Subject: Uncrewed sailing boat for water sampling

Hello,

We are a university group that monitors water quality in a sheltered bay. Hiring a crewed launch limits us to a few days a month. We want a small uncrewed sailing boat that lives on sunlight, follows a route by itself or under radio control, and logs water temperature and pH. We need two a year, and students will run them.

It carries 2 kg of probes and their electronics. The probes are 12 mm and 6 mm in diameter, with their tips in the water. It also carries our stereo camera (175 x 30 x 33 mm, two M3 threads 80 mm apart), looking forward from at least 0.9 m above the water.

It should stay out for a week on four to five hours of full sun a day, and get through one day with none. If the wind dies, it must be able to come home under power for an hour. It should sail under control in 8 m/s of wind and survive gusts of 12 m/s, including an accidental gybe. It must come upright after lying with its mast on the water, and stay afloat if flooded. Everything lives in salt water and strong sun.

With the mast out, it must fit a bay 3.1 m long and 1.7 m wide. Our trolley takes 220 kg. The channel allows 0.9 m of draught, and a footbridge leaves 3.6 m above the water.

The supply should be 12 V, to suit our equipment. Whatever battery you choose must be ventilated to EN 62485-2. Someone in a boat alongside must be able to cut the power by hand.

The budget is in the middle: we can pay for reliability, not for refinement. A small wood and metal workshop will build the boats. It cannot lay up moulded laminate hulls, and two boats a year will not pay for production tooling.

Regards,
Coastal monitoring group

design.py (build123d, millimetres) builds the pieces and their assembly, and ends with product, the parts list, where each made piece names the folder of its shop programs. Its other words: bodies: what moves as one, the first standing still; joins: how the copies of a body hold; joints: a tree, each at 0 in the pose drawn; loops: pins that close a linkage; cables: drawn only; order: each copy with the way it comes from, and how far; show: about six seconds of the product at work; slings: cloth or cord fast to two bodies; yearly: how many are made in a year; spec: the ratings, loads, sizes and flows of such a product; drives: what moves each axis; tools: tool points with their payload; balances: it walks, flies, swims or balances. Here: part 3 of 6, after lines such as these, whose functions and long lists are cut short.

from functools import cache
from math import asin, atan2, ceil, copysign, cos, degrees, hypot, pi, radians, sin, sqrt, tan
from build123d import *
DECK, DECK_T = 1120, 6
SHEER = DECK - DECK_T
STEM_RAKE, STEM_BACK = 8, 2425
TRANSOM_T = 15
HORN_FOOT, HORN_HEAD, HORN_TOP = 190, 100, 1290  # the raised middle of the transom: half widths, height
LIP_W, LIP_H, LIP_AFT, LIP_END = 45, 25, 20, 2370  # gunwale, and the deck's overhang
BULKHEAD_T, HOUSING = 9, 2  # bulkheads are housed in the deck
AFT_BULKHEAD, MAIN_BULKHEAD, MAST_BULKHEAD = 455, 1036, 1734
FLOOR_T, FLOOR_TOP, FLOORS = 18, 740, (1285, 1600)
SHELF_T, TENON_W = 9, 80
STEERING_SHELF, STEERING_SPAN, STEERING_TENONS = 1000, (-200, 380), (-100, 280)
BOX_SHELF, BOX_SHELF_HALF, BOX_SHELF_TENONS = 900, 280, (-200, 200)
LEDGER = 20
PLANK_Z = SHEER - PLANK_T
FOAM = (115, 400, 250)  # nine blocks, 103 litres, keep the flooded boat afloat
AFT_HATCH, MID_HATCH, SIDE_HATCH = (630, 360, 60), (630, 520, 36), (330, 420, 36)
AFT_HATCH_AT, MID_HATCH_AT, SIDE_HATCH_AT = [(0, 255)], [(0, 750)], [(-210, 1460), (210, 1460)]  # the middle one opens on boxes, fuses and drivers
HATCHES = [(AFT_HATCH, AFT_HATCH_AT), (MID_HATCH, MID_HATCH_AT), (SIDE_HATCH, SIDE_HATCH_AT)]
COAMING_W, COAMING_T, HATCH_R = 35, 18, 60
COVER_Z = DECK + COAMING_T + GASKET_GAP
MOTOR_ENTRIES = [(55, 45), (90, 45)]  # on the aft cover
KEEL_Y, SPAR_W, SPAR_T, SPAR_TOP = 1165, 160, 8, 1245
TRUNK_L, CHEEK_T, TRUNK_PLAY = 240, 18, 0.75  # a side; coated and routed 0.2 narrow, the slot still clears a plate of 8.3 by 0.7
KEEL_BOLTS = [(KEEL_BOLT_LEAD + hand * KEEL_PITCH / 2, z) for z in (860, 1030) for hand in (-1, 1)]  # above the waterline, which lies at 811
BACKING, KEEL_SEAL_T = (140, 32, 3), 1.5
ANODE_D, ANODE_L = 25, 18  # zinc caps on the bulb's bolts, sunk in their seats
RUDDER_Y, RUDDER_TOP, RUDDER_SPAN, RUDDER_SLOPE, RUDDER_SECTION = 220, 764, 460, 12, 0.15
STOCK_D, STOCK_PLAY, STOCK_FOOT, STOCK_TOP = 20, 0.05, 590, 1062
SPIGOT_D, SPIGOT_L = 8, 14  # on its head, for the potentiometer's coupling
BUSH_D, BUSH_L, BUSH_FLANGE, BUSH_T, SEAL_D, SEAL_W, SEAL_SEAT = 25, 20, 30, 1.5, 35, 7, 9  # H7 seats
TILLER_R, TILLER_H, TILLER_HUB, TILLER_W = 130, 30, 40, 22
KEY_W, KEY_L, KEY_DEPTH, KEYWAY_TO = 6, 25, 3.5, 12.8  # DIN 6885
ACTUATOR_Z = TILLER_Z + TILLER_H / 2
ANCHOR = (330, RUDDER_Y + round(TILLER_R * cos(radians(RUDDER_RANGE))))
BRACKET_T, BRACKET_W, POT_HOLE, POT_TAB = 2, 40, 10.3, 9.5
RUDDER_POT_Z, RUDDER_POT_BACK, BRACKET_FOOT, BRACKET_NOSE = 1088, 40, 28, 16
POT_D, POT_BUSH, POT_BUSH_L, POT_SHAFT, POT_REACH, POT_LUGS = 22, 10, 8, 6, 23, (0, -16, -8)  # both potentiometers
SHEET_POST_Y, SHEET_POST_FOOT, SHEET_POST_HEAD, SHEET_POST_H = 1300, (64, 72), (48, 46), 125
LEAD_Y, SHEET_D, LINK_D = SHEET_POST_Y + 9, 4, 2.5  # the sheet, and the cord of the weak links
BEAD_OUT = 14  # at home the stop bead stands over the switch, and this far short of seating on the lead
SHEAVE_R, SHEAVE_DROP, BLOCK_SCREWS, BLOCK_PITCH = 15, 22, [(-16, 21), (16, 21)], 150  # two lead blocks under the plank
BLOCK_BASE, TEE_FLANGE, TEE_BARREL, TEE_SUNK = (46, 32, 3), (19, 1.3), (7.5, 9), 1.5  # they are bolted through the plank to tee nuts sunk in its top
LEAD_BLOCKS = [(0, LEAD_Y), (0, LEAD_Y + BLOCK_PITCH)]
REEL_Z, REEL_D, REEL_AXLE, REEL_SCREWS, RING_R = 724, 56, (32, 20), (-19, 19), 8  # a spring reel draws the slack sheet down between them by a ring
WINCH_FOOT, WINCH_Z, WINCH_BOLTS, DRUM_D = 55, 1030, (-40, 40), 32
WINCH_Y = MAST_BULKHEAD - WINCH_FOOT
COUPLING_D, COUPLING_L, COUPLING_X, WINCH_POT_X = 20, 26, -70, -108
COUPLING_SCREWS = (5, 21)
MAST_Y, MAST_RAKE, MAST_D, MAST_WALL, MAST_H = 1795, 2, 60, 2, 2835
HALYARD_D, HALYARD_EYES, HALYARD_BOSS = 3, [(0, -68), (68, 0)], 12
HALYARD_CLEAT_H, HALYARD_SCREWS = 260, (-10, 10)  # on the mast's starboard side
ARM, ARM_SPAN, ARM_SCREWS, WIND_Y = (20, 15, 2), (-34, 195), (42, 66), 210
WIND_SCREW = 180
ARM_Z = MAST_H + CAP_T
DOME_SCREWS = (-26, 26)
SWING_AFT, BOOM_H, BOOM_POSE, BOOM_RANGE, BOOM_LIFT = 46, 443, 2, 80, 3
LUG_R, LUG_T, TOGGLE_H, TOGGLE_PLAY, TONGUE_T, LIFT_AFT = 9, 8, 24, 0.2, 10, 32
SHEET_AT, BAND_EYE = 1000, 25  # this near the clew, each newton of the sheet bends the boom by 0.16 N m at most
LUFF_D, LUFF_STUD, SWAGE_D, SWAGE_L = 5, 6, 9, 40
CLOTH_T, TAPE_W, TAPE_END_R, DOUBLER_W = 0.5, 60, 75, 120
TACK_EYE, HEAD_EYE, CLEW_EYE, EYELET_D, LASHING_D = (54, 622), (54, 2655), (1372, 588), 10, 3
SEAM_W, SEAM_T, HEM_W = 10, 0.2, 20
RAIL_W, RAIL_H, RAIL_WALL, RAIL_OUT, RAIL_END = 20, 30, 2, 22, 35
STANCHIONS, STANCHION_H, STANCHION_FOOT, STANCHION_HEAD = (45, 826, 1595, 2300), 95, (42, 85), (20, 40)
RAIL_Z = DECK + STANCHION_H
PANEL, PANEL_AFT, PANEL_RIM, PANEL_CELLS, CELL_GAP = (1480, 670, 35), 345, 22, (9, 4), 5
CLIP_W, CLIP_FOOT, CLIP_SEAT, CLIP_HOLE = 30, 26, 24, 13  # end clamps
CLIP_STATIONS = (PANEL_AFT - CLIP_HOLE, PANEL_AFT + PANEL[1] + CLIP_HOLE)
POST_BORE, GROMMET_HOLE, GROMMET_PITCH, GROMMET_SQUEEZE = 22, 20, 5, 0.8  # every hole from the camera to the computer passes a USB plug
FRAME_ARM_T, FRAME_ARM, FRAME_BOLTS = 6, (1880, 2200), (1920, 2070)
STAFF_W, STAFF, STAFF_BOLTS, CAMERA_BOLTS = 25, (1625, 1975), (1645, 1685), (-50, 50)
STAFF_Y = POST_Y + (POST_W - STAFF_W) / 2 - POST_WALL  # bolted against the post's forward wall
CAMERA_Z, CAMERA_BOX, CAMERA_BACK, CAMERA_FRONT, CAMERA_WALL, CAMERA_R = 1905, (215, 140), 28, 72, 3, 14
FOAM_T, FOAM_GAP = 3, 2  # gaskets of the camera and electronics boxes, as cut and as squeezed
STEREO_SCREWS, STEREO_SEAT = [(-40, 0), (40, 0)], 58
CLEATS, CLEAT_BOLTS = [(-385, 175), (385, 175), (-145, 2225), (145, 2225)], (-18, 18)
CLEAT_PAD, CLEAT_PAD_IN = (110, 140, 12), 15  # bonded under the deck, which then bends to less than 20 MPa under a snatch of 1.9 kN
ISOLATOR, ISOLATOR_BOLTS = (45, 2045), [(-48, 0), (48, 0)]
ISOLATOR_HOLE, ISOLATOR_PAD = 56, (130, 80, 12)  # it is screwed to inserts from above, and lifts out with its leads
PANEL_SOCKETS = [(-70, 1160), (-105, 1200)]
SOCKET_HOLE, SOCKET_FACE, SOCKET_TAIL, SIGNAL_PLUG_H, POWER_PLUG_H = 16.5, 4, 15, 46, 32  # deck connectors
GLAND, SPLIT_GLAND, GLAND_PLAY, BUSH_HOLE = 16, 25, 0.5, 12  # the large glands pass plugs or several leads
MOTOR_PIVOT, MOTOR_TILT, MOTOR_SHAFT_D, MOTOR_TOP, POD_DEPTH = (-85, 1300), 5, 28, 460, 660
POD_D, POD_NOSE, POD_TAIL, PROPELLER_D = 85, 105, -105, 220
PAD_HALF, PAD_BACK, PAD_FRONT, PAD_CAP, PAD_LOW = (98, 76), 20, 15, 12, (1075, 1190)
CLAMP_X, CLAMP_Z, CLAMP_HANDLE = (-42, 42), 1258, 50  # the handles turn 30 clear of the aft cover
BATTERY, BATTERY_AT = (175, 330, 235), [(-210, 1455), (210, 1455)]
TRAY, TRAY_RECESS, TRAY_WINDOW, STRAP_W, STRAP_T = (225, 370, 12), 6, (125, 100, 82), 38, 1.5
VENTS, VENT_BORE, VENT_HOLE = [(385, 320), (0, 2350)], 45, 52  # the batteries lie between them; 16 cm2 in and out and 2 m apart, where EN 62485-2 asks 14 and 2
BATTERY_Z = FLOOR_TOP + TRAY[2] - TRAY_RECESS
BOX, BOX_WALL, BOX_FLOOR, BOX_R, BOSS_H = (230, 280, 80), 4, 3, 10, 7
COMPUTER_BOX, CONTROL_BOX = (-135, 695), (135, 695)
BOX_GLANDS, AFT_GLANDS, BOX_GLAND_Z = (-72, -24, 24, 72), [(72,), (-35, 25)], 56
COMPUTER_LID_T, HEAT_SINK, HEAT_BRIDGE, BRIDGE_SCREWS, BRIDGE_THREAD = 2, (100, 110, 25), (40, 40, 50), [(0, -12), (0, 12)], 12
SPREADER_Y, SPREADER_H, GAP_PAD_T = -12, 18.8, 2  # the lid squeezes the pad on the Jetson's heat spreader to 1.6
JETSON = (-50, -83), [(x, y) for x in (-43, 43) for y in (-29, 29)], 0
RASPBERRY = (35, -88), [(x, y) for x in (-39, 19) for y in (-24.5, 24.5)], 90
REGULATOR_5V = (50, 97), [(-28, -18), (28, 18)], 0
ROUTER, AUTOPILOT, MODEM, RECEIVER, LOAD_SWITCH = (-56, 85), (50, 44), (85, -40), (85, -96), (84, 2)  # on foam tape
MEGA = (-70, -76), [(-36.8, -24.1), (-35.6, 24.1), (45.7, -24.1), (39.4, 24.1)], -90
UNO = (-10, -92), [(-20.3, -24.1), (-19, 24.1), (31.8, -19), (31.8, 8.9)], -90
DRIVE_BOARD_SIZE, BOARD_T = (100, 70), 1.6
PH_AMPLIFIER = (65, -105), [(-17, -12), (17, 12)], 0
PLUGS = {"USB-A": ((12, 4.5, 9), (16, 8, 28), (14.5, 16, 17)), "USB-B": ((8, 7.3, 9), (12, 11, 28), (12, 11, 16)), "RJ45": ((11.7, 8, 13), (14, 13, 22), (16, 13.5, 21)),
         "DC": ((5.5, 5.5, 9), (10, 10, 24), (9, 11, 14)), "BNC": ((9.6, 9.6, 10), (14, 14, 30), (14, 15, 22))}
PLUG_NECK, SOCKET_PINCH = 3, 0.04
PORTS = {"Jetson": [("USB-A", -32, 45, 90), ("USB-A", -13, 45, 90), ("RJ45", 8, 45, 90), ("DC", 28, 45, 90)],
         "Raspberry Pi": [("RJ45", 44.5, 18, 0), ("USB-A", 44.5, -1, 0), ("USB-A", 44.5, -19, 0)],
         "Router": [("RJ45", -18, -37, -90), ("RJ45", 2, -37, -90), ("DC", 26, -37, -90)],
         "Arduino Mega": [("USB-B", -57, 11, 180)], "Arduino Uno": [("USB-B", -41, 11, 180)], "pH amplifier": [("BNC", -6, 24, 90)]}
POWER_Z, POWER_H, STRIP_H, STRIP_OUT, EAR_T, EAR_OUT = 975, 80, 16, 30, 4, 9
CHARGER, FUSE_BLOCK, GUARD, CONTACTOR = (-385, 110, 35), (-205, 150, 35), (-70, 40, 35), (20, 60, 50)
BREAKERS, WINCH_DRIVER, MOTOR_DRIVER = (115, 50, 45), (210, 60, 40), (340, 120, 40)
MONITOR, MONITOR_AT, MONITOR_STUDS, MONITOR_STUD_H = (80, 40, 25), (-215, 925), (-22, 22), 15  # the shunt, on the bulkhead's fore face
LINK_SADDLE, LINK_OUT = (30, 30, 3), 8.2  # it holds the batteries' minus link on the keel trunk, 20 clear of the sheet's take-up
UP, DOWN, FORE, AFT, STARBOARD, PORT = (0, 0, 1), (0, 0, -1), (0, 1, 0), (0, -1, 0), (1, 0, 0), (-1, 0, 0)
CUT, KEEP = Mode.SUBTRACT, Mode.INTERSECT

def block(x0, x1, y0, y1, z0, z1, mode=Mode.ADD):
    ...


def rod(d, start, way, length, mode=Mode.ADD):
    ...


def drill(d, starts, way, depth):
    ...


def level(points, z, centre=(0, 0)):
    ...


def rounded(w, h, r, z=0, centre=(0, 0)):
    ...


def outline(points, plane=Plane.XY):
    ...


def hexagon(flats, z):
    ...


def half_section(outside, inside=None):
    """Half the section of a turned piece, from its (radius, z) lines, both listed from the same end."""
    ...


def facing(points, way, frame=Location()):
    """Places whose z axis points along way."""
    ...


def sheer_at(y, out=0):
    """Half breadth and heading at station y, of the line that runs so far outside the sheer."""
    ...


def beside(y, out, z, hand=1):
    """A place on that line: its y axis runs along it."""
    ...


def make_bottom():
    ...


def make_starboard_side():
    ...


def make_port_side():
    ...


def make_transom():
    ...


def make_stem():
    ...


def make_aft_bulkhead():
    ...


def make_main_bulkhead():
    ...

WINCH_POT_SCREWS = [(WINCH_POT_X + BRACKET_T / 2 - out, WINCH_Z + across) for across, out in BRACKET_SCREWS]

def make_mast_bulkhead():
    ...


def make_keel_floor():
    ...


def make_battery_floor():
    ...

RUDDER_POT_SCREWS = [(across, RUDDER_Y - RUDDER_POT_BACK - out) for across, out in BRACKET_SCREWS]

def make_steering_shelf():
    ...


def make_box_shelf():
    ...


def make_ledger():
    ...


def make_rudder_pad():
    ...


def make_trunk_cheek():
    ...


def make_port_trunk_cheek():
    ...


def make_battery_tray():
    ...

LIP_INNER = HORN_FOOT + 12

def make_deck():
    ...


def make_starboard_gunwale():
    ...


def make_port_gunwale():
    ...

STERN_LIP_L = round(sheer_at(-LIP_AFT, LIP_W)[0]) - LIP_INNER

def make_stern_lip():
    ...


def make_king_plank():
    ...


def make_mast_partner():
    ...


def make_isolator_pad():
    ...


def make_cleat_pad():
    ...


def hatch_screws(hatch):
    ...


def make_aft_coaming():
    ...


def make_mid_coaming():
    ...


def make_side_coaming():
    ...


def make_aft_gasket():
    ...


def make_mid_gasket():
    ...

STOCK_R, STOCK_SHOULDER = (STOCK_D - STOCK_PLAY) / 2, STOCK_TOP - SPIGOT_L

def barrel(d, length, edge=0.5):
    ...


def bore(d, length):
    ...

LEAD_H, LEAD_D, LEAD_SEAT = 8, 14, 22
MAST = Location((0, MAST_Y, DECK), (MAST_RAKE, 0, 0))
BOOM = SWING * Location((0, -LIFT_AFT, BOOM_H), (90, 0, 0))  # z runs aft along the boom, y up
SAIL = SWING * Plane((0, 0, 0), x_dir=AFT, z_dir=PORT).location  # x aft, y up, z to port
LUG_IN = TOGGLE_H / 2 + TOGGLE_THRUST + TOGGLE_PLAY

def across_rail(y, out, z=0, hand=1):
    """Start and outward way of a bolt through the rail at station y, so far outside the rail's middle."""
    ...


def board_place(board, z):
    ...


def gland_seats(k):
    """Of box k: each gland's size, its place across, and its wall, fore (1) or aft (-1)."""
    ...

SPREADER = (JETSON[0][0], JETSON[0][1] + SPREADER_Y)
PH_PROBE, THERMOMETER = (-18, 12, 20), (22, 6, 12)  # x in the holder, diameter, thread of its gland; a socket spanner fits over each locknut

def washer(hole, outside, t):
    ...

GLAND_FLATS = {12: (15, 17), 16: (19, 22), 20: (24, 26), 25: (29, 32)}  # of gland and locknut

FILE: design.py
@cache
def make_gland(d=GLAND, clear=10):
    r, flats = d / 2, GLAND_FLATS[d][0]
    with BuildPart() as gland:
        revolve(half_section([(r, -15), (r, 7), (flats / 2 - 0.1, 7), (flats / 2 - 0.1, 18), (r - 1, 23)]), Axis.Z)
        extrude(hexagon(flats, 0), 5)
        extrude(hexagon(flats, 7), 7)
        drill(clear, [(0, 0, -15)], UP, 40)
    return gland.part


@cache
def make_grommet(hole, lead, pitch):
    """It is squeezed into its hole, and closes round two leads."""
    r = hole / 2 + GROMMET_SQUEEZE
    with BuildPart() as grommet:
        revolve(half_section([(r - 1.2, -6.5), (r, -5), (r, 0), (r + 1.2, 0), (r + 0.7, 1.5)]), Axis.Z)
        drill(lead, [(hand * pitch / 2, 0, 1.5) for hand in (-1, 1)], DOWN, 8)
    return grommet.part


def make_tube_plug(w, h, wall, depth):
    with BuildPart() as plug:
        extrude(rounded(w, h, 1), 3)
        chamfer(plug.edges().group_by(Axis.Z)[-1], 0.8)
        extrude(rounded(w - 2 * wall, h - 2 * wall, 1), -depth)
    return plug.part


@cache
def make_deck_socket():
    with BuildPart() as socket:
        revolve(half_section([(8, -SOCKET_TAIL), (8, 0), (10, 0), (10, SOCKET_FACE)]), Axis.Z)
        drill(12, [(0, 0, SOCKET_FACE)], DOWN, 10)
    return socket.part


@cache
def make_deck_plug(h):
    with BuildPart() as plug:
        revolve(half_section([(5.5, -8.5), (6, -8), (6, 0), (10, 0), (10, 12), (9, 13), (9, h - 8), (6, h)]), Axis.Z)
    return plug.part


@cache
def make_ring(r, section):
    with BuildPart() as ring:
        Torus(r, section / 2)
    return ring.part


@cache
def make_gland_nut(d=GLAND):
    with BuildPart() as nut:
        extrude(hexagon(GLAND_FLATS[d][1], 0), 5)
        drill(d, [(0, 0, 0)], UP, 5)
    return nut.part


# ---- Bought drives
def make_winch():
    """Foot, drum stands, 153:1 planetary gearbox with its brake, motor and clutch housing"""
    with BuildPart() as winch:
        block(-52, 52, WINCH_FOOT - 10, WINCH_FOOT, -36, 36)
        for x in (-52, 35.5):
            rod(100, (x, 0, 0), STARBOARD, 16.5)
            block(x, x + 16.5, 0, WINCH_FOOT, -36, 36)
        rod(96, (52, 0, 0), STARBOARD, 55)
        rod(78, (107, 0, 0), STARBOARD, 115)
        fillet(winch.edges().group_by(Axis.X)[-1], 8)
        rod(50, (-52, 0, 0), PORT, 14)
        for y in (-14, 14):
            rod(8, (195, y, 30), UP, 22)
        for z in (-45, 45):
            rod(7, (-36, 0, z), STARBOARD, 72)
        drill(20.1, [(-50, 0, 0)], STARBOARD, 100)
        drill(8.2, [(-70, 0, 0)], STARBOARD, 22)
        drill(8, [(x, WINCH_FOOT, 0) for x in WINCH_BOLTS], AFT, 16)
    return winch.part


def make_winch_drum():
    r = DRUM_D / 2
    with BuildPart() as drum:
        revolve(half_section([(SPIGOT_D / 2, -82), (SPIGOT_D / 2, -49.8), (10, -49.8), (10, -35), (39, -35), (39, -32), (r, -32), (r, 32), (39, 32), (39, 35), (10, 35), (10, 49.8)]), Axis.Z)
    return drum.part


def make_pot(length):
    r, (_, reach, lugs) = POT_D / 2, POT_LUGS
    with BuildPart() as pot:
        revolve(half_section([(r - 1, -length), (r, 1 - length), (r, 0), (POT_BUSH / 2, 0), (POT_BUSH / 2, POT_BUSH_L)]), Axis.Z)
        block(-5, 5, reach, -r / 2, lugs - 3, lugs + 3)  # potted terminals
        rod(2.6, (POT_TAB, 0, 0), UP, 1.8)
        drill(POT_SHAFT + 0.08, [(0, 0, -4)], UP, POT_BUSH_L + 4)
    return pot.part


@cache
def make_pot_shaft():
    with BuildPart() as shaft:
        rod(POT_SHAFT, (0, 0, -3.9), UP, POT_REACH + 3.9)
        chamfer(shaft.edges().group_by(Axis.Z)[-1], 0.5)
    return shaft.part


@cache
def make_pot_nut():
    with BuildPart() as nut:
        rod(15.5, (0, 0, BRACKET_T), UP, 0.5)
        extrude(hexagon(13, BRACKET_T + 0.5), 2.5)
        drill(POT_BUSH, [(0, 0, 0)], UP, POT_BUSH_L)
    return nut.part


@cache
def make_coupling():
    """The helical cut that lets it flex is drawn as three grooves"""
    wide, narrow, middle = SPIGOT_D / 2 + 0.02, POT_SHAFT / 2 + 0.02, COUPLING_L / 2
    with BuildPart() as coupling:
        revolve(half_section(barrel(COUPLING_D, COUPLING_L), [(wide, 0), (wide, middle), (narrow, middle), (narrow, COUPLING_L)]), Axis.Z)
        for z in (middle - 2.5, middle, middle + 2.5):
            add(Pos(0, 0, z - 0.3) * washer(12, COUPLING_D + 1, 0.6), mode=CUT)
        drill(3, [(0, 0, z) for z in COUPLING_SCREWS], STARBOARD, COUPLING_D)
    return coupling.part


def make_motor_shaft():
    with BuildPart() as shaft:
        rod(MOTOR_SHAFT_D, (0, 0, 62 - POD_DEPTH), UP, MOTOR_TOP + POD_DEPTH - 62)
        drill(MOTOR_SHAFT_D - 4, [(0, 0, MOTOR_TOP)], DOWN, MOTOR_TOP + POD_DEPTH)
    return shaft.part


def make_motor_pod():
    """Direct-drive brushed motor with its bearings and seals; the skeg guards the propeller."""
    r = POD_D / 2
    with BuildPart() as pod:
        with BuildSketch():
            with BuildLine():
                EllipticalCenterArc((0, POD_NOSE - 65), r, 65, start_angle=0, arc_size=90)
                Polyline((r, POD_NOSE - 65), (r, POD_TAIL + 20), (r - 6, POD_TAIL), (0, POD_TAIL), (0, POD_NOSE))
            make_face()
        revolve(axis=Axis.Y)
        rod(MOTOR_SHAFT_D + 8, (0, 0, 20), UP, 42)
        extrude(outline([(20, -30), (-85, -30), (-92, -115), (-55, -115)], Plane.YZ), 3, both=True)
        drill(9.6, [(0, POD_TAIL, 0)], FORE, 41)
    return pod.part


def make_propeller():
    with BuildPart() as propeller:
        revolve(half_section([(4.75, -41), (4.75, 0), (35, 0), (33, 30), (18, 52), (8, 58)]), Axis.Z)
        for hand in (1, -1):
            sections = []
            for radius, chord, thick in ((24, 34, 7), (55, 58, 6), (88, 52, 4), (PROPELLER_D / 2, 20, 2.5)):
                pitch = degrees(atan2(100, 6.28 * radius))
                with BuildSketch(Plane((hand * radius, 0, 20), x_dir=(0, hand * cos(radians(pitch)), sin(radians(pitch))), z_dir=(hand, 0, 0)), mode=Mode.PRIVATE) as section:
                    Ellipse(chord / 2, thick / 2)
                sections.append(section.sketch)
            loft(sections)
    return propeller.part


MOTOR = Location((0, *MOTOR_PIVOT), (-MOTOR_TILT, 0, 0))
MOTOR_UP = Plane(MOTOR).z_dir
PAD_TOP, PAD_FACE = HORN_TOP + PAD_CAP, TRANSOM_T + PAD_FRONT


def make_motor_bracket():
    """Its origin lies on the transom's aft face, on top of the pad."""
    with BuildPart() as bracket:
        extrude(outline([(-PAD_BACK, 40), (-112, 46), (-120, -85), (-60, -92), (-PAD_BACK, -70)], Plane.YZ), 40, both=True)
        fillet(bracket.edges().filter_by(Axis.X), 8)
        for x in CLAMP_X:
            extrude(outline([(-PAD_BACK, 0), (PAD_FACE + 14, 0), (PAD_FACE + 14, -72), (PAD_FACE + 34, -72), (PAD_FACE + 34, 14), (PAD_FACE + 16, 30), (-48, 34), (-48, -66), (-PAD_BACK, -66)], Plane.YZ.offset(x)), 13, both=True)
        block(*CLAMP_X, -PAD_BACK - 5, PAD_FACE + 14, 0, 22)
        drill(MOTOR_SHAFT_D + 0.3, [MOTOR.position - Vector(0, 0, PAD_TOP) - MOTOR_UP * 120], MOTOR_UP, 240)
        drill(60, [MOTOR.position - Vector(0, 0, PAD_TOP) + MOTOR_UP * 42], MOTOR_UP, 20)
        drill(10, [(x, PAD_FACE, CLAMP_Z - PAD_TOP) for x in CLAMP_X], FORE, 40)
    return bracket.part


@cache
def make_clamp_screw():
    with BuildPart() as screw:
        revolve(half_section([(14, 0), (14, 3), (5, 8), (5, 104)]), Axis.Z)
        with BuildSketch(Plane.XY.offset(100)):
            SlotOverall(CLAMP_HANDLE, 18)
        extrude(amount=16)
    return screw.part


def make_depth_collar():
    with BuildPart() as collar:
        revolve(half_section(barrel(46, 44, 4), bore(MOTOR_SHAFT_D, 44)), Axis.Z)
        rod(9, (0, 18, 22), FORE, 22)
        rod(26, (0, 40, 22), FORE, 14)
    return collar.part


# ---- Bought fittings, panel and batteries
def make_luff_wire():
    """It stands still: its lower stud is the gooseneck's pin, and the nut on the masthead cap sets it up to 600 N."""
    low, high = BOOM_H + LUG_IN + LUG_T, MAST_H - 45
    wire, stud, swage = LUFF_D / 2, LUFF_STUD / 2, SWAGE_D / 2
    with BuildPart() as luff:
        revolve(half_section([(stud, BOOM_H - LUG_IN - LUG_T - 11), (stud, low), (swage, low), (swage, low + SWAGE_L), (wire, low + SWAGE_L + 4),
                              (wire, high - SWAGE_L - 4), (swage, high - SWAGE_L), (swage, high), (stud, high), (stud, ARM_Z + 11)]), Axis.Z)
    return luff.part


@cache
def make_band(d, w, eye, lean):
    """A clamp for a tube, with its eye so far from the tube's middle: along the tube (90) or across it (0)."""
    r = d / 2
    with BuildPart() as band:
        rod(d + 4, (0, 0, -w / 2), UP, w)
        block(-5, 5, 0, r + 13, -w / 2, w / 2)
        rod(8.5, (5, r + 7.5, 0), STARBOARD, 4)
        block(-2.5, 2.5, 7.5 - eye, 0, -5, 5)
        with Locations(Location((0, -eye, 0), (0, lean, 0))):
            Torus(7.5, 2.4)
        drill(d, [(0, 0, -w / 2)], UP, w)
    return band.part


def make_halyard_cleat():
    """Its origin lies on the mast's skin."""
    with BuildPart() as cleat:
        extrude(outline([(-2, -17), (7, -15), (9, -32), (13, -34), (13, 34), (9, 32), (7, 15), (-2, 17)], Plane.XZ), 6, both=True)
        drill(MAST_D, [(-MAST_D / 2, 0, -40)], UP, 80)
        drill(4.5, [(-5, 0, h) for h in HALYARD_SCREWS], STARBOARD, 20)
    return cleat.part

def make_take_up_reel():
    out, up = REEL_AXLE
    with BuildPart() as reel:
        block(-26, 26, 0, 2, -10, 10)
        block(-9, 9, 0, out, -4, 10)
        rod(REEL_D, (-9, out, up), STARBOARD, 18)
        rod(8, (0, out, up), UP, REEL_D / 2 + 4)
        drill(4.5, [(x, 0, 0) for x in REEL_SCREWS], FORE, 2)
    return reel.part


def make_stop_bead():
    with BuildPart() as bead:
        revolve(half_section(barrel(18, 12, 3), bore(SHEET_D, 12)), Axis.Z)
    return bead.part


@cache
def make_anode():
    with BuildPart() as anode:
        revolve(half_section(barrel(ANODE_D, ANODE_L, 2)), Axis.Z)
        drill(10, [(0, 0, 0)], UP, ANODE_L)
        block(-ANODE_D, ANODE_D, -1.5, 1.5, ANODE_L - 3, ANODE_L, CUT)
    return anode.part


@cache
def make_deck_vent():
    """The float, which shuts it under water, is left undrawn"""
    r, spigot = VENT_BORE / 2, VENT_HOLE / 2 - 0.1
    with BuildPart() as vent:
        revolve(half_section([(spigot, -16), (spigot, 0), (40, 0), (38, 4), (spigot, 4), (spigot, 47), (35, 47), (36, 24), (38, 24), (37, 48), (33, 51)], [(r, -16), (r, 47), (0, 47), (0, 51)]), Axis.Z)
        block(-30, 30, -13, 13, 30, 46, CUT)
        block(-13, 13, -30, 30, 30, 46, CUT)
    return vent.part


@cache
def make_lead_block():
    """Its origin is where the line passes the plank's underside."""
    with BuildPart() as cheeks:
        extrude(rounded(*BLOCK_BASE[:2], 5, 0, (0, BLOCK_SCREWS[0][1])), -BLOCK_BASE[2])
        for x in (-7, 5.3):
            rod(36, (x, SHEAVE_R, -SHEAVE_DROP), STARBOARD, 1.7)
            block(x, x + 1.7, 5, 32, -SHEAVE_DROP, -1)
        rod(6, (-8, SHEAVE_R, -SHEAVE_DROP), STARBOARD, 16)
        drill(6.4, level(BLOCK_SCREWS, 0), DOWN, BLOCK_BASE[2])
    return cheeks.part


@cache
def make_sheave():
    root = SHEAVE_R - SHEET_D / 2 - 0.1
    with BuildPart() as sheave:
        revolve(half_section([(17, -5), (17, -4), (root, -SHEET_D / 2), (root, SHEET_D / 2), (17, 4), (17, 5)], [(3.04, -5), (3.04, 5)]), Axis.Z)
    return sheave.part


@cache
def make_eyelet():
    r = EYELET_D / 2
    with BuildPart() as eyelet:
        revolve(half_section([(r + 0.6, -2.2), (r + 0.6, 0), (9, 0), (8, 1.2)], [(r, -2.2), (r, 1.2)]), Axis.Z)
    return eyelet.part


def panel_tiles(z):
    w, l, _ = PANEL
    pitch = [(size - 2 * PANEL_RIM + CELL_GAP) / count for size, count in zip((w, l), PANEL_CELLS)]
    with BuildSketch(Plane.XY.offset(z)) as tiles:
        with GridLocations(*pitch, *PANEL_CELLS):
            Rectangle(pitch[0] - CELL_GAP, pitch[1] - CELL_GAP)
    return tiles.sketch


PANEL_Y = PANEL_AFT + PANEL[1] / 2
PANEL_FIXINGS = [(hand * sheer_at(y, RAIL_OUT)[0], way) for y, way in zip(CLIP_STATIONS, (-1, 1)) for hand in (-1, 1)]


def make_panel_frame():
    w, l, h = PANEL
    with BuildPart() as frame:
        block(-w / 2, w / 2, -l / 2, l / 2, 0, h)
        for inset, z0, z1 in ((30, 0, 2), (10, 2, h - 8), (16, h - 8, h - 6), (10, h - 6, h - 2)):  # foot flange, web, and the laminate's channel
            block(inset - w / 2, w / 2 - inset, inset - l / 2, l / 2 - inset, z0, z1, CUT)
        extrude(panel_tiles(h), -2, mode=CUT)
    return frame.part


@cache
def make_panel_clamp():
    """It stands on its heel, so that the bolt draws its lip down on the frame."""
    h, heel, under = PANEL[2], 4 - CLIP_FOOT, CLIP_SEAT - 8
    with BuildPart() as clamp:
        extrude(outline([(-CLIP_FOOT, 0), (heel, 0), (heel, under), (0, under), (0, h), (8, h), (8, h + 3), (-4, h + 3), (-4, CLIP_SEAT), (-CLIP_FOOT, CLIP_SEAT)], Plane.YZ), CLIP_W / 2, both=True)
        drill(6.6, [(0, -CLIP_HOLE, 0)], UP, CLIP_SEAT)
    return clamp.part


def make_panel_cells():
    w, l, h = PANEL
    with BuildPart() as cells:
        block(10 - w / 2, w / 2 - 10, 10 - l / 2, l / 2 - 10, h - 6, h - 2)
        extrude(panel_tiles(h - 2), 1.6)
        block(-55, 55, l / 2 - 130, l / 2 - 40, h - 28, h - 6)  # junction box
    return cells.part


TERMINAL_Y = 120


@cache
def make_battery():
    w, l, h = BATTERY
    with BuildPart() as battery:
        extrude(rounded(w, l, 8), h - 15)
        for y in (-TERMINAL_Y, TERMINAL_Y):
            rod(20, (0, y, h - 15), UP, 6)
            drill(8, [(0, y, h - 9)], DOWN, 14)
    return battery.part


FUSE_WAYS = (-35, -62)  # from the battery's terminal


def terminal_fuse(ways):
    with BuildPart() as fuse:
        block(-11, 11, FUSE_WAYS[ways - 1] - 12, 11, 0, 2)
        for y in FUSE_WAYS[:ways]:
            extrude(rounded(22, 24, 3, -5, (0, y)), 35)
            rod(8, (0, y, 30), UP, 12)
        drill(8.4, [(0, 0, 0)], UP, 2)
    return fuse.part


@cache
def make_battery_strap():
    half, top, low = BATTERY[0] / 2, BATTERY[2] - 15, TRAY_RECESS - TRAY[2]
    with BuildPart() as strap:
        block(-half - STRAP_T, half + STRAP_T, -STRAP_W / 2, STRAP_W / 2, low - STRAP_T, top + STRAP_T)
        block(-half, half, -STRAP_W, STRAP_W, low, top, CUT)
        block(-25, 25, -STRAP_W / 2 - 4, STRAP_W / 2 + 4, top + 0.5, top + 12)
    return strap.part


@cache
def make_cleat():
    with BuildPart() as cleat:
        extrude(outline([(-28, 0), (28, 0), (24, 14), (52, 19), (56, 27), (-56, 27), (-52, 19), (-24, 14)], Plane.YZ), 9, both=True)
        fillet(cleat.edges().filter_by(Axis.X).filter_by(lambda e: e.center().Z > 1), 3)
        drill(5.5, [(0, y, 0) for y in CLEAT_BOLTS], UP, 30)
    return cleat.part


KNOB_STEM = [(8, -15), (8, -12), (6, -12), (6, 0)]  # captive in the isolator


def make_isolator():
    with BuildPart() as isolator:
        revolve(half_section([(26, -38), (26, 0), (58, 0), (58, 4), (40, 4), (37, 34), (30, 40)]), Axis.Z)
        for x in (-13, 13):
            rod(10, (x, 0, -38), DOWN, 16)
        drill(5.5, level(ISOLATOR_BOLTS, 0), UP, 4)
        revolve(half_section(KNOB_STEM).moved(Pos(0, 0, 40)), Axis.Z, mode=CUT)
    return isolator.part


def make_isolator_key():
    with BuildPart() as key:
        revolve(half_section([*KNOB_STEM, (22, 0), (20, 8)]), Axis.Z)
        extrude(rounded(12, 56, 5, 6), 22)
    return key.part


def make_wind_sensor():
    """Vane potentiometer above, reed switch below; its spigot plugs into the masthead arm."""
    w, h, wall = ARM
    with BuildPart() as sensor:
        revolve(half_section(barrel(26, 34, 4)), Axis.Z)
        block(wall + 0.1 - w / 2, w / 2 - wall - 0.1, -45, 0, 17 + wall + 0.1 - h / 2, 17 + h / 2 - wall - 0.1)
        drill(4.06, [(0, 0, 0), (0, 0, 22)], UP, 12)
        drill(2.3, [(0, WIND_SCREW - WIND_Y, 25)], DOWN, 12)
    return sensor.part


def make_wind_vane():
    with BuildPart() as vane:
        revolve(half_section([(2, -11.9), (2, 0.5), (8, 0.5), (6, 22)]), Axis.Z)
        rod(5, (0, 45, 15), AFT, 100)
        extrude(outline([(-35, 12), (-85, 4), (-85, 40), (-35, 18)], Plane.YZ), 0.8, both=True)
    return vane.part


def make_wind_cups():
    with BuildPart() as cups:
        revolve(half_section([(8, -20), (10, -0.5), (2, -0.5), (2, 11.9)]), Axis.Z)
        for turn in (30, 150, 270):
            place = Rot(0, 0, turn)
            add(place * Solid.make_cylinder(2, 28, Plane((0, 2.5, -14), z_dir=STARBOARD)))
            add(place * Location((40, 0, -14), (-90, 0, 0)) * (Solid.make_sphere(15, angle1=0) - Solid.make_sphere(13.8)))
    return cups.part


def make_dome_camera():
    with BuildPart() as dome:
        extrude(rounded(ARM[0], 64, 5), 3)
        rod(42, (0, 0, 0), UP, 26)
        fillet(dome.edges().group_by(Axis.Z)[-1], 15)
        drill(3.2, [(0, y, 0) for y in DOME_SCREWS], UP, 3)
    return dome.part


def make_stereo_camera():
    with BuildPart() as camera:
        extrude(rounded(175, 30, 14), 33)
        for x in (-60, 60):
            rod(18, (x, 0, 33), UP, 2)
        drill(3, level(STEREO_SCREWS, 0), UP, 7)
    return camera.part


# ---- Bought electronics
def port_place(port):
    """The middle of a socket's mouth; z points out of it."""
    kind, x, y, way = port
    return Location((x, y, BOARD_T + PLUGS[kind][2][1] / 2), (0, 0, way)) * Plane.YZ.location


@cache
def make_plug(kind, under=0):
    nose, grip, _ = PLUGS[kind]
    with BuildPart() as plug:
        for (w, h, _), z0, z1 in ((nose, -nose[2], PLUG_NECK), (grip, PLUG_NECK, PLUG_NECK + grip[2])):
            if w == h:
                rod(w - under, (0, 0, z0), UP, z1 - z0)
            else:
                extrude(rounded(w - under, h - under, h / 8, z0), z1 - z0)
    return plug.part


def circuit(w, l, holes, parts, ports=()):
    """A bought board with its fixing holes and sockets; parts are x, y, width, length, height."""
    with BuildPart() as board:
        extrude(rounded(w, l, 2), BOARD_T)
        for x, y, a, b, h in parts:
            block(x - a / 2, x + a / 2, y - b / 2, y + b / 2, BOARD_T, BOARD_T + h)
        for port in ports:
            with Locations(port_place(port)):
                Box(*PLUGS[port[0]][2], align=(Align.CENTER, Align.CENTER, Align.MAX))
            add(port_place(port) * make_plug(port[0], SOCKET_PINCH), mode=CUT)
        drill(2.7, level(holes, 0), UP, BOARD_T)
    return board.part


def cased(w, l, h, parts=(), ports=()):
    with BuildPart() as case:
        extrude(rounded(w, l, 4), h)
        chamfer(case.edges().group_by(Axis.Z)[-1], 1.5)
        for x, y, a, b, rise in parts:
            block(x - a / 2, x + a / 2, y - b / 2, y + b / 2, h - 2, h + rise)
        for port in ports:
            add(port_place(port) * make_plug(port[0], SOCKET_PINCH), mode=CUT)
    return case.part


def make_jetson():
    return circuit(103, 90, JETSON[1], [(0, SPREADER_Y, 70, 45, 10), (0, SPREADER_Y, 58, 40, SPREADER_H)], PORTS["Jetson"])


def make_raspberry():
    return circuit(85, 56, RASPBERRY[1], [(-10, 24.5, 50, 5, 8), (-12, 2, 15, 15, 12)], PORTS["Raspberry Pi"])


def make_mega():
    return circuit(102, 53, MEGA[1], [(-44, -15, 13, 9, 11), (2, 24, 62, 2.6, 8.5), (8, -24, 62, 2.6, 8.5), (46, 2, 5, 38, 8.5), (5, 2, 14, 14, 1.4)], PORTS["Arduino Mega"])


def make_uno():
    return circuit(69, 53, UNO[1], [(-28, -15, 13, 9, 11), (7, 24, 44, 2.6, 8.5), (9, -24, 36, 2.6, 8.5), (9, -9, 35, 8, 5)], PORTS["Arduino Uno"])


@cache
def make_regulator():
    return circuit(64, 44, REGULATOR_5V[1], [(0, 0, 20, 20, 16), (-26, 4, 8, 12, 11), (26, -4, 8, 12, 11), (0, 17, 30, 7, 18)])


def make_ph_amplifier():
    return circuit(42, 32, PH_AMPLIFIER[1], [(4, -11, 12, 6, 7)], PORTS["pH amplifier"])


def make_router():
    return cased(83, 74, 25, [(-20, 30, 8, 8, 8), (20, 30, 8, 8, 8)], PORTS["Router"])


def make_autopilot():
    return cased(82, 50, 16, [(-20, 14, 24, 6, 3), (10, 14, 24, 6, 3), (34, 0, 8, 40, 6)])


def make_modem():
    return cased(30, 51, 10, [(0, -18, 7, 7, 10)])


def make_receiver():
    return cased(24, 43, 14, [(0, 14, 20, 8, 5)])


def make_load_switch():
    return cased(30, 22, 10)


def make_gps():
    return cased(54, 54, 15)


@cache
def slab(w, l, t):
    with BuildPart() as plate:
        block(-w / 2, w / 2, -l / 2, l / 2, 0, t)
    return plate.part


def make_heat_sink():
    """Its origin lies over the heat bridge, whose screws stand between two fins."""
    (w, l, h), aft = HEAT_SINK, -30
    with BuildPart() as sink:
        block(-w / 2, w / 2, aft, aft + l, 0, 4)
        for k in range(10):
            x = (k - 4.5) * 10.5
            block(x - 0.8, x + 0.8, aft, aft + l, 4, h)
        drill(4.5, level(BRIDGE_SCREWS, 0), UP, 4)
    return sink.part


def power_unit(unit, fins=0):
    (_, w, depth), h = unit, POWER_H
    with BuildPart() as case:
        extrude(rounded(w, h, 4), depth)
        extrude(rounded(w + 4 * EAR_OUT, 24, 4), EAR_T)
        for y in (h / 2, -h / 2 - STRIP_H):  # terminal strips
            block(4 - w / 2, w / 2 - 4, y, y + STRIP_H, 6, STRIP_OUT)
        for k in range(fins):
            x = (k + 0.5 - fins / 2) * 10
            block(x - 3, x + 3, -h / 2, h / 2, depth - 12, depth, CUT)
        drill(4.5, [(hand * (w / 2 + EAR_OUT), 0, 0) for hand in (-1, 1)], UP, EAR_T)
    return case.part


def make_charger():
    return power_unit(CHARGER, 4)


def make_fuse_block():
    return power_unit(FUSE_BLOCK)


def make_contactor():
    return power_unit(CONTACTOR)


def make_battery_guard():
    return power_unit(GUARD)


def make_drive_breakers():
    with BuildPart() as breakers:
        add(power_unit(BREAKERS))
        for x in (-11, 11):
            extrude(rounded(10, 7, 2, BREAKERS[2], (x, 6)), 12)
    return breakers.part


def make_winch_bridge():
    return power_unit(WINCH_DRIVER, 4)


def make_power_bridge():
    return power_unit(MOTOR_DRIVER, 10)


def make_battery_monitor():
    w, h, depth = MONITOR
    with BuildPart() as monitor:
        extrude(rounded(w, h, 4), depth)
        extrude(rounded(w + 4 * EAR_OUT, 24, 4), EAR_T)
        for x in MONITOR_STUDS:
            rod(16, (x, 0, depth), UP, MONITOR_STUD_H)
        drill(4.5, [(hand * (w / 2 + EAR_OUT), 0, 0) for hand in (-1, 1)], UP, EAR_T)
    return monitor.part


def make_cable_saddle():
    with BuildPart() as saddle:
        extrude(rounded(*LINK_SADDLE[:2], 4), LINK_SADDLE[2])
        rod(13.4, (-4, 0, LINK_OUT), STARBOARD, 8)
        drill(10.2, [(-4, 0, LINK_OUT)], STARBOARD, 8)
    return saddle.part


def probe(d, low, high):
    with BuildPart() as body:
        revolve(half_section(barrel(d, high - low, 1)), Axis.Z)
    return body.part


def make_ph_probe():
    return probe(PH_PROBE[1], -45, 105)


def make_thermometer():
    return probe(THERMOMETER[1], -40, 40)


def make_bilge_pump():
    with BuildPart() as pump:
        revolve(half_section([(35, 0), (35, 22), (30, 26), (28, 88), (22, 95)]), Axis.Z)
        rod(19, (0, 0, 36), AFT, 55)
    return pump.part


def make_pump_outlet():
    with BuildPart() as outlet:
        revolve(half_section([(9.5, -45), (9.5, -22), (12.9, -22), (12.9, 0), (22, 0), (18, 5)], [(7.5, -45), (7.5, 5)]), Axis.Z)
    return outlet.part


@cache
def make_foam_block():
    with BuildPart() as foam:
        Box(*FOAM)
    return foam.part


# ---- Catalogue units
LINEAR_ACTUATOR_RET = 255  # pin to pin, drawn in; with the stroke added when out
LINEAR_ACTUATOR_PIN = 6.4  # pin holes
LINEAR_ACTUATOR_LUG = 20  # rear eye's width and thickness
LINEAR_ACTUATOR_SLOT = 0  # slot across both eyes for a flat tab, 0 in solid eyes that go inside a fork
LINEAR_ACTUATOR_ROD = 20  # rod diameter, also the front eye's thickness
LINEAR_ACTUATOR_TUBE = 33  # tube diameter
LINEAR_ACTUATOR_MOTOR = 38  # motor diameter plus 4
LINEAR_ACTUATOR_OFF = 38  # tube's axis to motor's axis
LINEAR_ACTUATOR_CAN = 58  # motor length above the gearbox
LINEAR_ACTUATOR_GEAR = 30  # gearbox height


@cache
def make_linear_actuator_housing():
    low = LINEAR_ACTUATOR_LUG / 2 + 4  # gearbox's underside
    top = LINEAR_ACTUATOR_RET - LINEAR_ACTUATOR_ROD / 2 - LINEAR_ACTUATOR_PIN / 2 - 4
    with BuildPart() as housing:
        with BuildSketch(Plane.XY.offset(low)):
            with Locations((-LINEAR_ACTUATOR_OFF / 2, 0)):
                SlotCenterToCenter(LINEAR_ACTUATOR_OFF, LINEAR_ACTUATOR_MOTOR + 6)
        extrude(amount=LINEAR_ACTUATOR_GEAR)
        fillet(housing.edges().group_by(Axis.Z)[0] + housing.edges().group_by(Axis.Z)[-1], 2.5)
        with BuildSketch(Plane.XY.offset(low + LINEAR_ACTUATOR_GEAR * 0.6)):
            with Locations((-LINEAR_ACTUATOR_OFF / 2, 0)):
                SlotCenterToCenter(LINEAR_ACTUATOR_OFF, LINEAR_ACTUATOR_MOTOR + 7)
                SlotCenterToCenter(LINEAR_ACTUATOR_OFF, LINEAR_ACTUATOR_MOTOR + 5, mode=Mode.SUBTRACT)
        extrude(amount=0.6, mode=Mode.SUBTRACT)  # gearbox joint
        with Locations((0, 0, low / 2 + 1)):
            Box(LINEAR_ACTUATOR_LUG, LINEAR_ACTUATOR_LUG, low + 2)
        with Locations(Location((0, 0, 0), (90, 0, 0))):
            Cylinder(LINEAR_ACTUATOR_LUG / 2, LINEAR_ACTUATOR_LUG)
            Cylinder(LINEAR_ACTUATOR_PIN / 2, 2 * LINEAR_ACTUATOR_LUG, mode=Mode.SUBTRACT)
        if LINEAR_ACTUATOR_SLOT:
            with Locations((0, 0, -2)):
                Box(2 * LINEAR_ACTUATOR_LUG, LINEAR_ACTUATOR_SLOT, LINEAR_ACTUATOR_LUG, mode=Mode.SUBTRACT)
        with Locations((-LINEAR_ACTUATOR_OFF * 0.9, 0, low - 5)):
            Cylinder(5, 12)  # cable gland
            Cylinder(2.5, 30)  # cable, cut short
        with Locations((0, 0, (low + LINEAR_ACTUATOR_GEAR + top) / 2)):
            Cylinder(LINEAR_ACTUATOR_TUBE / 2, top - low - LINEAR_ACTUATOR_GEAR)
        with Locations((0, 0, top - 7)):
            Cylinder(LINEAR_ACTUATOR_TUBE / 2 + 1.5, 14)  # end cap with the wiper
        with Locations((0, 0, low + LINEAR_ACTUATOR_GEAR - 2)):
            Cylinder(LINEAR_ACTUATOR_ROD / 2 + 0.15, LINEAR_ACTUATOR_RET, align=(Align.CENTER, Align.CENTER, Align.MIN), mode=Mode.SUBTRACT)
    return housing.part


@cache
def make_linear_actuator_motor():
    with BuildPart() as motor:
        with Locations((-LINEAR_ACTUATOR_OFF, 0, LINEAR_ACTUATOR_LUG / 2 + 4 + LINEAR_ACTUATOR_GEAR)):
            Cylinder(LINEAR_ACTUATOR_MOTOR / 2 - 2, LINEAR_ACTUATOR_CAN, align=(Align.CENTER, Align.CENTER, Align.MIN))
            fillet(motor.edges().group_by(Axis.Z)[-1], 3)
    return motor.part


@cache
def make_linear_actuator_rod():
    with BuildPart() as rod:
        with Locations((0, 0, LINEAR_ACTUATOR_RET + LINEAR_ACTUATOR_ROD / 2)):
            Cylinder(LINEAR_ACTUATOR_ROD / 2, LINEAR_ACTUATOR_RET + LINEAR_ACTUATOR_ROD / 2 - LINEAR_ACTUATOR_LUG / 2 - 4 - LINEAR_ACTUATOR_GEAR, align=(Align.CENTER, Align.CENTER, Align.MAX))
        chamfer(rod.edges().group_by(Axis.Z)[-1], 2)
        with Locations(Location((0, 0, LINEAR_ACTUATOR_RET), (90, 0, 0))):
            Cylinder(LINEAR_ACTUATOR_PIN / 2, 2 * LINEAR_ACTUATOR_ROD, mode=Mode.SUBTRACT)
        if LINEAR_ACTUATOR_SLOT:
            with Locations((0, 0, LINEAR_ACTUATOR_RET + 2)):
                Box(2 * LINEAR_ACTUATOR_ROD, LINEAR_ACTUATOR_SLOT, LINEAR_ACTUATOR_ROD, mode=Mode.SUBTRACT)
    return rod.part


@cache
def make_flanged_bush(shaft, seat, length, flange, t):
    """A plain bush to ISO 3547; its length runs from under the flange."""
    with BuildPart() as bush:
        revolve(half_section([(seat / 2 - 0.4 * t, -length), (seat / 2, 0.8 * t - length), (seat / 2, 0), (flange / 2, 0), (flange / 2, t)],
                             [(shaft / 2, -length), (shaft / 2, 0.7 * t), (shaft / 2 + 0.3 * t, t)]), Axis.Z)
    return bush.part


SHAFT_SEAL_D = STOCK_D  # shaft diameter
SHAFT_SEAL_OD = SEAL_D  # outer diameter, of the housing's bore
SHAFT_SEAL_W = SEAL_W  # width
SHAFT_SEAL_DUST = 0  # dust lips: 0 for type A, 1 for type AS


@cache
def make_shaft_seal_seal():
    r, h, w = SHAFT_SEAL_D / 2, (SHAFT_SEAL_OD - SHAFT_SEAL_D) / 2, SHAFT_SEAL_W  # h is the room between shaft and housing
    ring = [(0.93, 0), (1, 0.1), (1, 0.9), (0.93, 1), (0.76, 1), (0.72, 0.95), (0.72, 0.28)]
    # the lip touches the shaft at 0.72 of the width: steep (45 deg) on the oil side, shallow (25 deg) on the air side
    lip = [(0.3, 0.28), (0.25, 0.42), (0.3, 0.56), (0.3, 0.76), (0.36, 0.8), (0.36, 0.88), (0.3, 0.95), (0.23, 0.95), (0, 0.72), (0.205, 0.28), (0.22, 0)]
    with BuildPart() as seal:
        with BuildSketch(Plane.XZ):
            with BuildLine():
                Polyline(*[(r + a * h, b * w) for a, b in ring], *[(r + a * w, b * w) for a, b in lip], close=True)
            make_face()
            with Locations((r + 0.34 * w, 0.66 * w)):
                Circle(0.07 * w)  # the garter spring, in its groove, a little to the air side of the edge
            if SHAFT_SEAL_DUST:
                with BuildLine():
                    Polyline(*[(r + a * w, b * w) for a, b in [(0.25, 0.02), (0.25, 0.2), (0, 0.1), (0, 0.04)]], close=True)
                make_face()
        revolve(axis=Axis.Z)
    return seal.part


PARALLEL_KEY_B = KEY_W  # width
PARALLEL_KEY_H = KEY_W  # height
PARALLEL_KEY_L = KEY_L  # length over the round ends
PARALLEL_KEY_CHAMFER = 0.3  # chamfer of the long edges


@cache
def make_parallel_key_key():
    with BuildPart() as key:
        with BuildSketch():
            SlotOverall(PARALLEL_KEY_L, PARALLEL_KEY_B)
        extrude(amount=PARALLEL_KEY_H)
        chamfer(key.faces().sort_by(Axis.Z)[0].edges() + key.faces().sort_by(Axis.Z)[-1].edges(), PARALLEL_KEY_CHAMFER)
    return key.part


# ---- Where the units sit
RUDDER = Pos(0, RUDDER_Y, 0)
TILLER_PIN = (0, RUDDER_Y + TILLER_R)
ACTUATOR_WAY = (Vector(*TILLER_PIN) - Vector(*ANCHOR)).normalized()
ACTUATOR_OUT = (Vector(*TILLER_PIN) - Vector(*ANCHOR)).length - LINEAR_ACTUATOR_RET
ACTUATOR = Plane((*ANCHOR, ACTUATOR_Z), x_dir=Vector(UP).cross(ACTUATOR_WAY), z_dir=ACTUATOR_WAY).location
RUDDER_POT = Plane((0, RUDDER_Y, RUDDER_POT_Z), x_dir=FORE, z_dir=DOWN).location
WINCH = Pos(0, WINCH_Y, WINCH_Z)
WINCH_POT = Plane((WINCH_POT_X, WINCH_Y, WINCH_Z), x_dir=DOWN, z_dir=STARBOARD).location
COUPLING = Plane((COUPLING_X, WINCH_Y, WINCH_Z), x_dir=AFT, z_dir=PORT).location
RUDDER_COUPLING = RUDDER * Pos(0, 0, STOCK_SHOULDER + 2)
COUPLING_SEATS = [(d / 2 + 6, 0, z) for d, z in zip((SPIGOT_D, POT_SHAFT), COUPLING_SCREWS)]
POD = MOTOR * Pos(0, 0, -POD_DEPTH)
PROPELLER = POD * Plane((0, POD_TAIL - 0.5, 0), x_dir=UP, z_dir=AFT).location
CAMERA = Plane((0, STAFF_Y + STAFF_W / 2, CAMERA_Z), x_dir=PORT, z_dir=FORE).location
WIND = MAST * Pos(0, WIND_Y, ARM_Z + ARM[1] / 2 - 17)
BOXES = [Pos(*centre, BOX_SHELF) for centre in (COMPUTER_BOX, CONTROL_BOX)]
BOARD_Z = BOX_FLOOR + BOSS_H
LID_Z = BOX[2] + FOAM_GAP
BRIDGE = BOXES[0] * Pos(*SPREADER, LID_Z)
HATCH_SCREWS = [point[:2] for hatch, centres in HATCHES for centre in centres for point in level(hatch_screws(hatch), 0, centre)]
KEEL_PINS = [(KEEL_Y + y, z) for y, z in KEEL_BOLTS]
KEEL_GRIP = CHEEK_T + BACKING[2]
CLIP_SEATS = [(x, PANEL_Y + way * (PANEL[1] / 2 + CLIP_HOLE)) for x, way in PANEL_FIXINGS]
FRAME_SEATS = [(hand, y) for hand in (-1, 1) for y in FRAME_BOLTS]
RAIL_ENDS = [beside(y, RAIL_OUT, RAIL_Z + RAIL_H / 2, hand) * Location((0, way * RAIL_END, 0), (-90 * way, 0, 0)) for hand in (-1, 1) for y, way in ((STANCHIONS[0], -1), (STANCHIONS[-1], 1))]
MOTOR_SOCKETS = [point[:2] for point in level(MOTOR_ENTRIES, 0, AFT_HATCH_AT[0])]
AFT_COVER_TOP = COVER_Z + AFT_HATCH[2]
POWER_SOCKETS = level(PANEL_SOCKETS, DECK) + level(MOTOR_SOCKETS, AFT_COVER_TOP)
SWAGE_FOOT = BOOM_H - LUG_IN - LUG_T
PATCH_Z = CLOTH_T / 2 + SEAM_T
ON_PATCH = SAIL * Pos(0, 0, PATCH_Z + CLOTH_T)
HALYARD_RUN = (Vector(HALYARD_EYES[1]) - Vector(HALYARD_EYES[0])).normalized()
SHEET_POST_TOP = DECK + SHEET_POST_H
SHEAVE_Z = PLANK_Z - SHEAVE_DROP
SHEAVES = [Plane((0, y + SHEAVE_R, SHEAVE_Z), x_dir=UP, z_dir=STARBOARD).location for _, y in LEAD_BLOCKS]
SHEET_DIP = asin(2 * SHEAVE_R / BLOCK_PITCH)  # of the taut sheet, over one sheave and under the other
TAKE_UP = Location((0, LEAD_Y + SHEAVE_R + BLOCK_PITCH / 2, SHEAVE_Z), (degrees(SHEET_DIP) + 90, 0, 0)) * Pos(0, 2.5 + SHEET_D / 2 - RING_R, 0)
REEL = Pos(0, FLOORS[0] + FLOOR_T, REEL_Z)
LEAD_MOUTH, SHEET_EYE = (0, LEAD_Y, SHEET_POST_TOP + LEAD_H + 3), (BOOM * Pos(0, -BAND_EYE, SHEET_AT)).position
STOP_BEAD = Plane(LEAD_MOUTH, z_dir=SHEET_EYE - Vector(LEAD_MOUTH)).location * Pos(0, 0, BEAD_OUT)
GPS = CAMERA * Plane((0, CAMERA_BOX[1] / 2 - CAMERA_WALL, CAMERA_BACK + 32), x_dir=STARBOARD, z_dir=AFT).location  # far from the heavy cables
TERMINALS = [(x, y + pole * TERMINAL_Y, BATTERY_Z + BATTERY[2] - 9) for pole in (1, -1) for x, y in BATTERY_AT]
LINK_SEAT = Plane((0, KEEL_Y + TRUNK_L / 2, BATTERY_Z + BATTERY[2] - 3.5), x_dir=STARBOARD, z_dir=FORE).location
SHUNT = Plane((MONITOR_AT[0], MAIN_BULKHEAD + BULKHEAD_T, MONITOR_AT[1]), x_dir=STARBOARD, z_dir=FORE).location  # y runs down
UNDER_CLEATS = SHEER - CLEAT_PAD[2]
FOAM_PLACES = [
    *[Location((hand * 235, AFT_BULKHEAD - FOAM[1] / 2, 908), (0, 90, 0)) for hand in (-1, 1)],
    *[Pos(hand * x, y + BULKHEAD_T + FOAM[1] / 2, 910) for x, y in ((375, AFT_BULKHEAD), (384, MAIN_BULKHEAD)) for hand in (-1, 1)],
    *[Pos(hand * FOAM[0], STEM_BACK - FOAM[1] / 2 - 165 * abs(hand), 900) for hand in (0, -1, 1)]]


def at(points, z=0):
    return [Pos(x, y, z) for x, y in points]


def both_hands(place, axis=(0, 180, 0)):
    """A piece that serves either side: as drawn, and turned over."""
    return [place, place * Rot(*axis)]


def on_board(box, board):
    return BOXES[box] * board_place(board, BOARD_Z)


PORT_HOSTS = {"Jetson": on_board(0, JETSON), "Raspberry Pi": on_board(0, RASPBERRY), "Router": BOXES[0] * Pos(*ROUTER, BOX_FLOOR),
              "Arduino Mega": on_board(1, MEGA), "Arduino Uno": on_board(1, UNO), "pH amplifier": on_board(1, PH_AMPLIFIER)}


def plugged(kind):
    """The unit and the place of each plug of a kind."""
    return [(host, PORT_HOSTS[host] * port_place(port)) for host, ports in PORTS.items() for port in ports if port[0] == kind]


def board_screws(box, boards):
    return [on_board(box, board) * Pos(x, y, BOARD_T) for board in boards for x, y in board[1]]


def box_glands(size, inward):
    """Places on the boxes' walls, outside (0) or inside (1)."""
    y, sense = BOX[1] / 2 - inward * BOX_WALL, 1 - 2 * inward
    return [place for k, box in enumerate(BOXES) for d, x, wall in gland_seats(k) if d == size for place in facing([(x, wall * y, BOX_GLAND_Z)], (0, wall * sense, 0), box)]


def on_bulkhead(unit):
    return Plane((unit[0], MAIN_BULKHEAD, POWER_Z), x_dir=STARBOARD, z_dir=AFT).location


def bracket_seats(out, side):
    """Places on the bolts of the potentiometers' brackets, so far off the plywood's near (1) or far (-1) face."""
    shelf = STEERING_SHELF + side * out - (side < 0) * SHELF_T
    bulkhead = MAST_BULKHEAD - side * out + (side < 0) * BULKHEAD_T
    return facing(level(RUDDER_POT_SCREWS, shelf), (0, 0, side)) + facing([(x, bulkhead, z) for x, z in WINCH_POT_SCREWS], (0, -side, 0))


def through_rail(out, sense):
    return [Plane(point, z_dir=way * sense).location for hand, y in FRAME_SEATS for point, way in [across_rail(y, out, RAIL_Z + RAIL_H / 2, hand)]]

if __name__ == "__main__":
    assembly = Compound(children=[
        Location() * make_bottom(),  # Bottom-1
        Location() * make_starboard_side(),  # Starboard side-1
        Location() * make_port_side(),  # Port side-1
        Location() * make_transom(),  # Transom-1
        Location() * make_stem(),  # Stem-1
        Location() * make_aft_bulkhead(),  # Aft bulkhead-1
        Location() * make_main_bulkhead(),  # Main bulkhead-1
        Location() * make_mast_bulkhead(),  # Mast bulkhead-1
        Location() * make_keel_floor(),  # Keel floor-1
        Location() * make_battery_floor(),  # Battery floor-1
        Location() * make_steering_shelf(),  # Steering shelf-1
        Location() * make_box_shelf(),  # Box shelf-1
        Pos(0, TRANSOM_T + LEDGER / 2, STEERING_SHELF - SHELF_T - LEDGER / 2) * make_ledger(),  # Ledger-1
        Location() * make_rudder_pad(),  # Rudder pad-1
        Pos(0, KEEL_Y, 0) * make_trunk_cheek(),  # Trunk cheek-1
        Pos(0, KEEL_Y, 0) * make_port_trunk_cheek(),  # Port trunk cheek-1
        *[place * make_battery_tray() for place in at(BATTERY_AT, FLOOR_TOP)],  # Battery tray
        Location() * make_deck(),  # Deck-1
        Location() * make_starboard_gunwale(),  # Starboard gunwale-1
        Location() * make_port_gunwale(),  # Port gunwale-1
        *[place * make_stern_lip() for place in at([(hand * (LIP_INNER + STERN_LIP_L / 2), -LIP_AFT / 2) for hand in (-1, 1)], SHEER - LIP_H / 2)],  # Stern lip
        Pos(0, MAST_Y, SHEER) * make_mast_partner(),  # Mast partner-1
        Location() * make_king_plank(),  # King plank-1
        Pos(*ISOLATOR, SHEER - ISOLATOR_PAD[2]) * make_isolator_pad(),  # Isolator pad-1
        *[Location((x, y, UNDER_CLEATS), (0, 0, 180 * (x < 0))) * make_cleat_pad() for x, y in CLEATS],  # Cleat pad
        *[place * make_foam_block() for place in FOAM_PLACES],  # Foam block
        *[place * make_aft_coaming() for place in at(AFT_HATCH_AT, DECK)],  # Aft coaming
        *[place * make_mid_coaming() for place in at(MID_HATCH_AT, DECK)],  # Mid coaming
        *[place * make_side_coaming() for place in at(SIDE_HATCH_AT, DECK)],  # Side coaming
        *[place * make_aft_gasket() for place in at(AFT_HATCH_AT, DECK + COAMING_T)],  # Aft gasket
        *[place * make_mid_gasket() for place in at(MID_HATCH_AT, DECK + COAMING_T)],  # Mid gasket
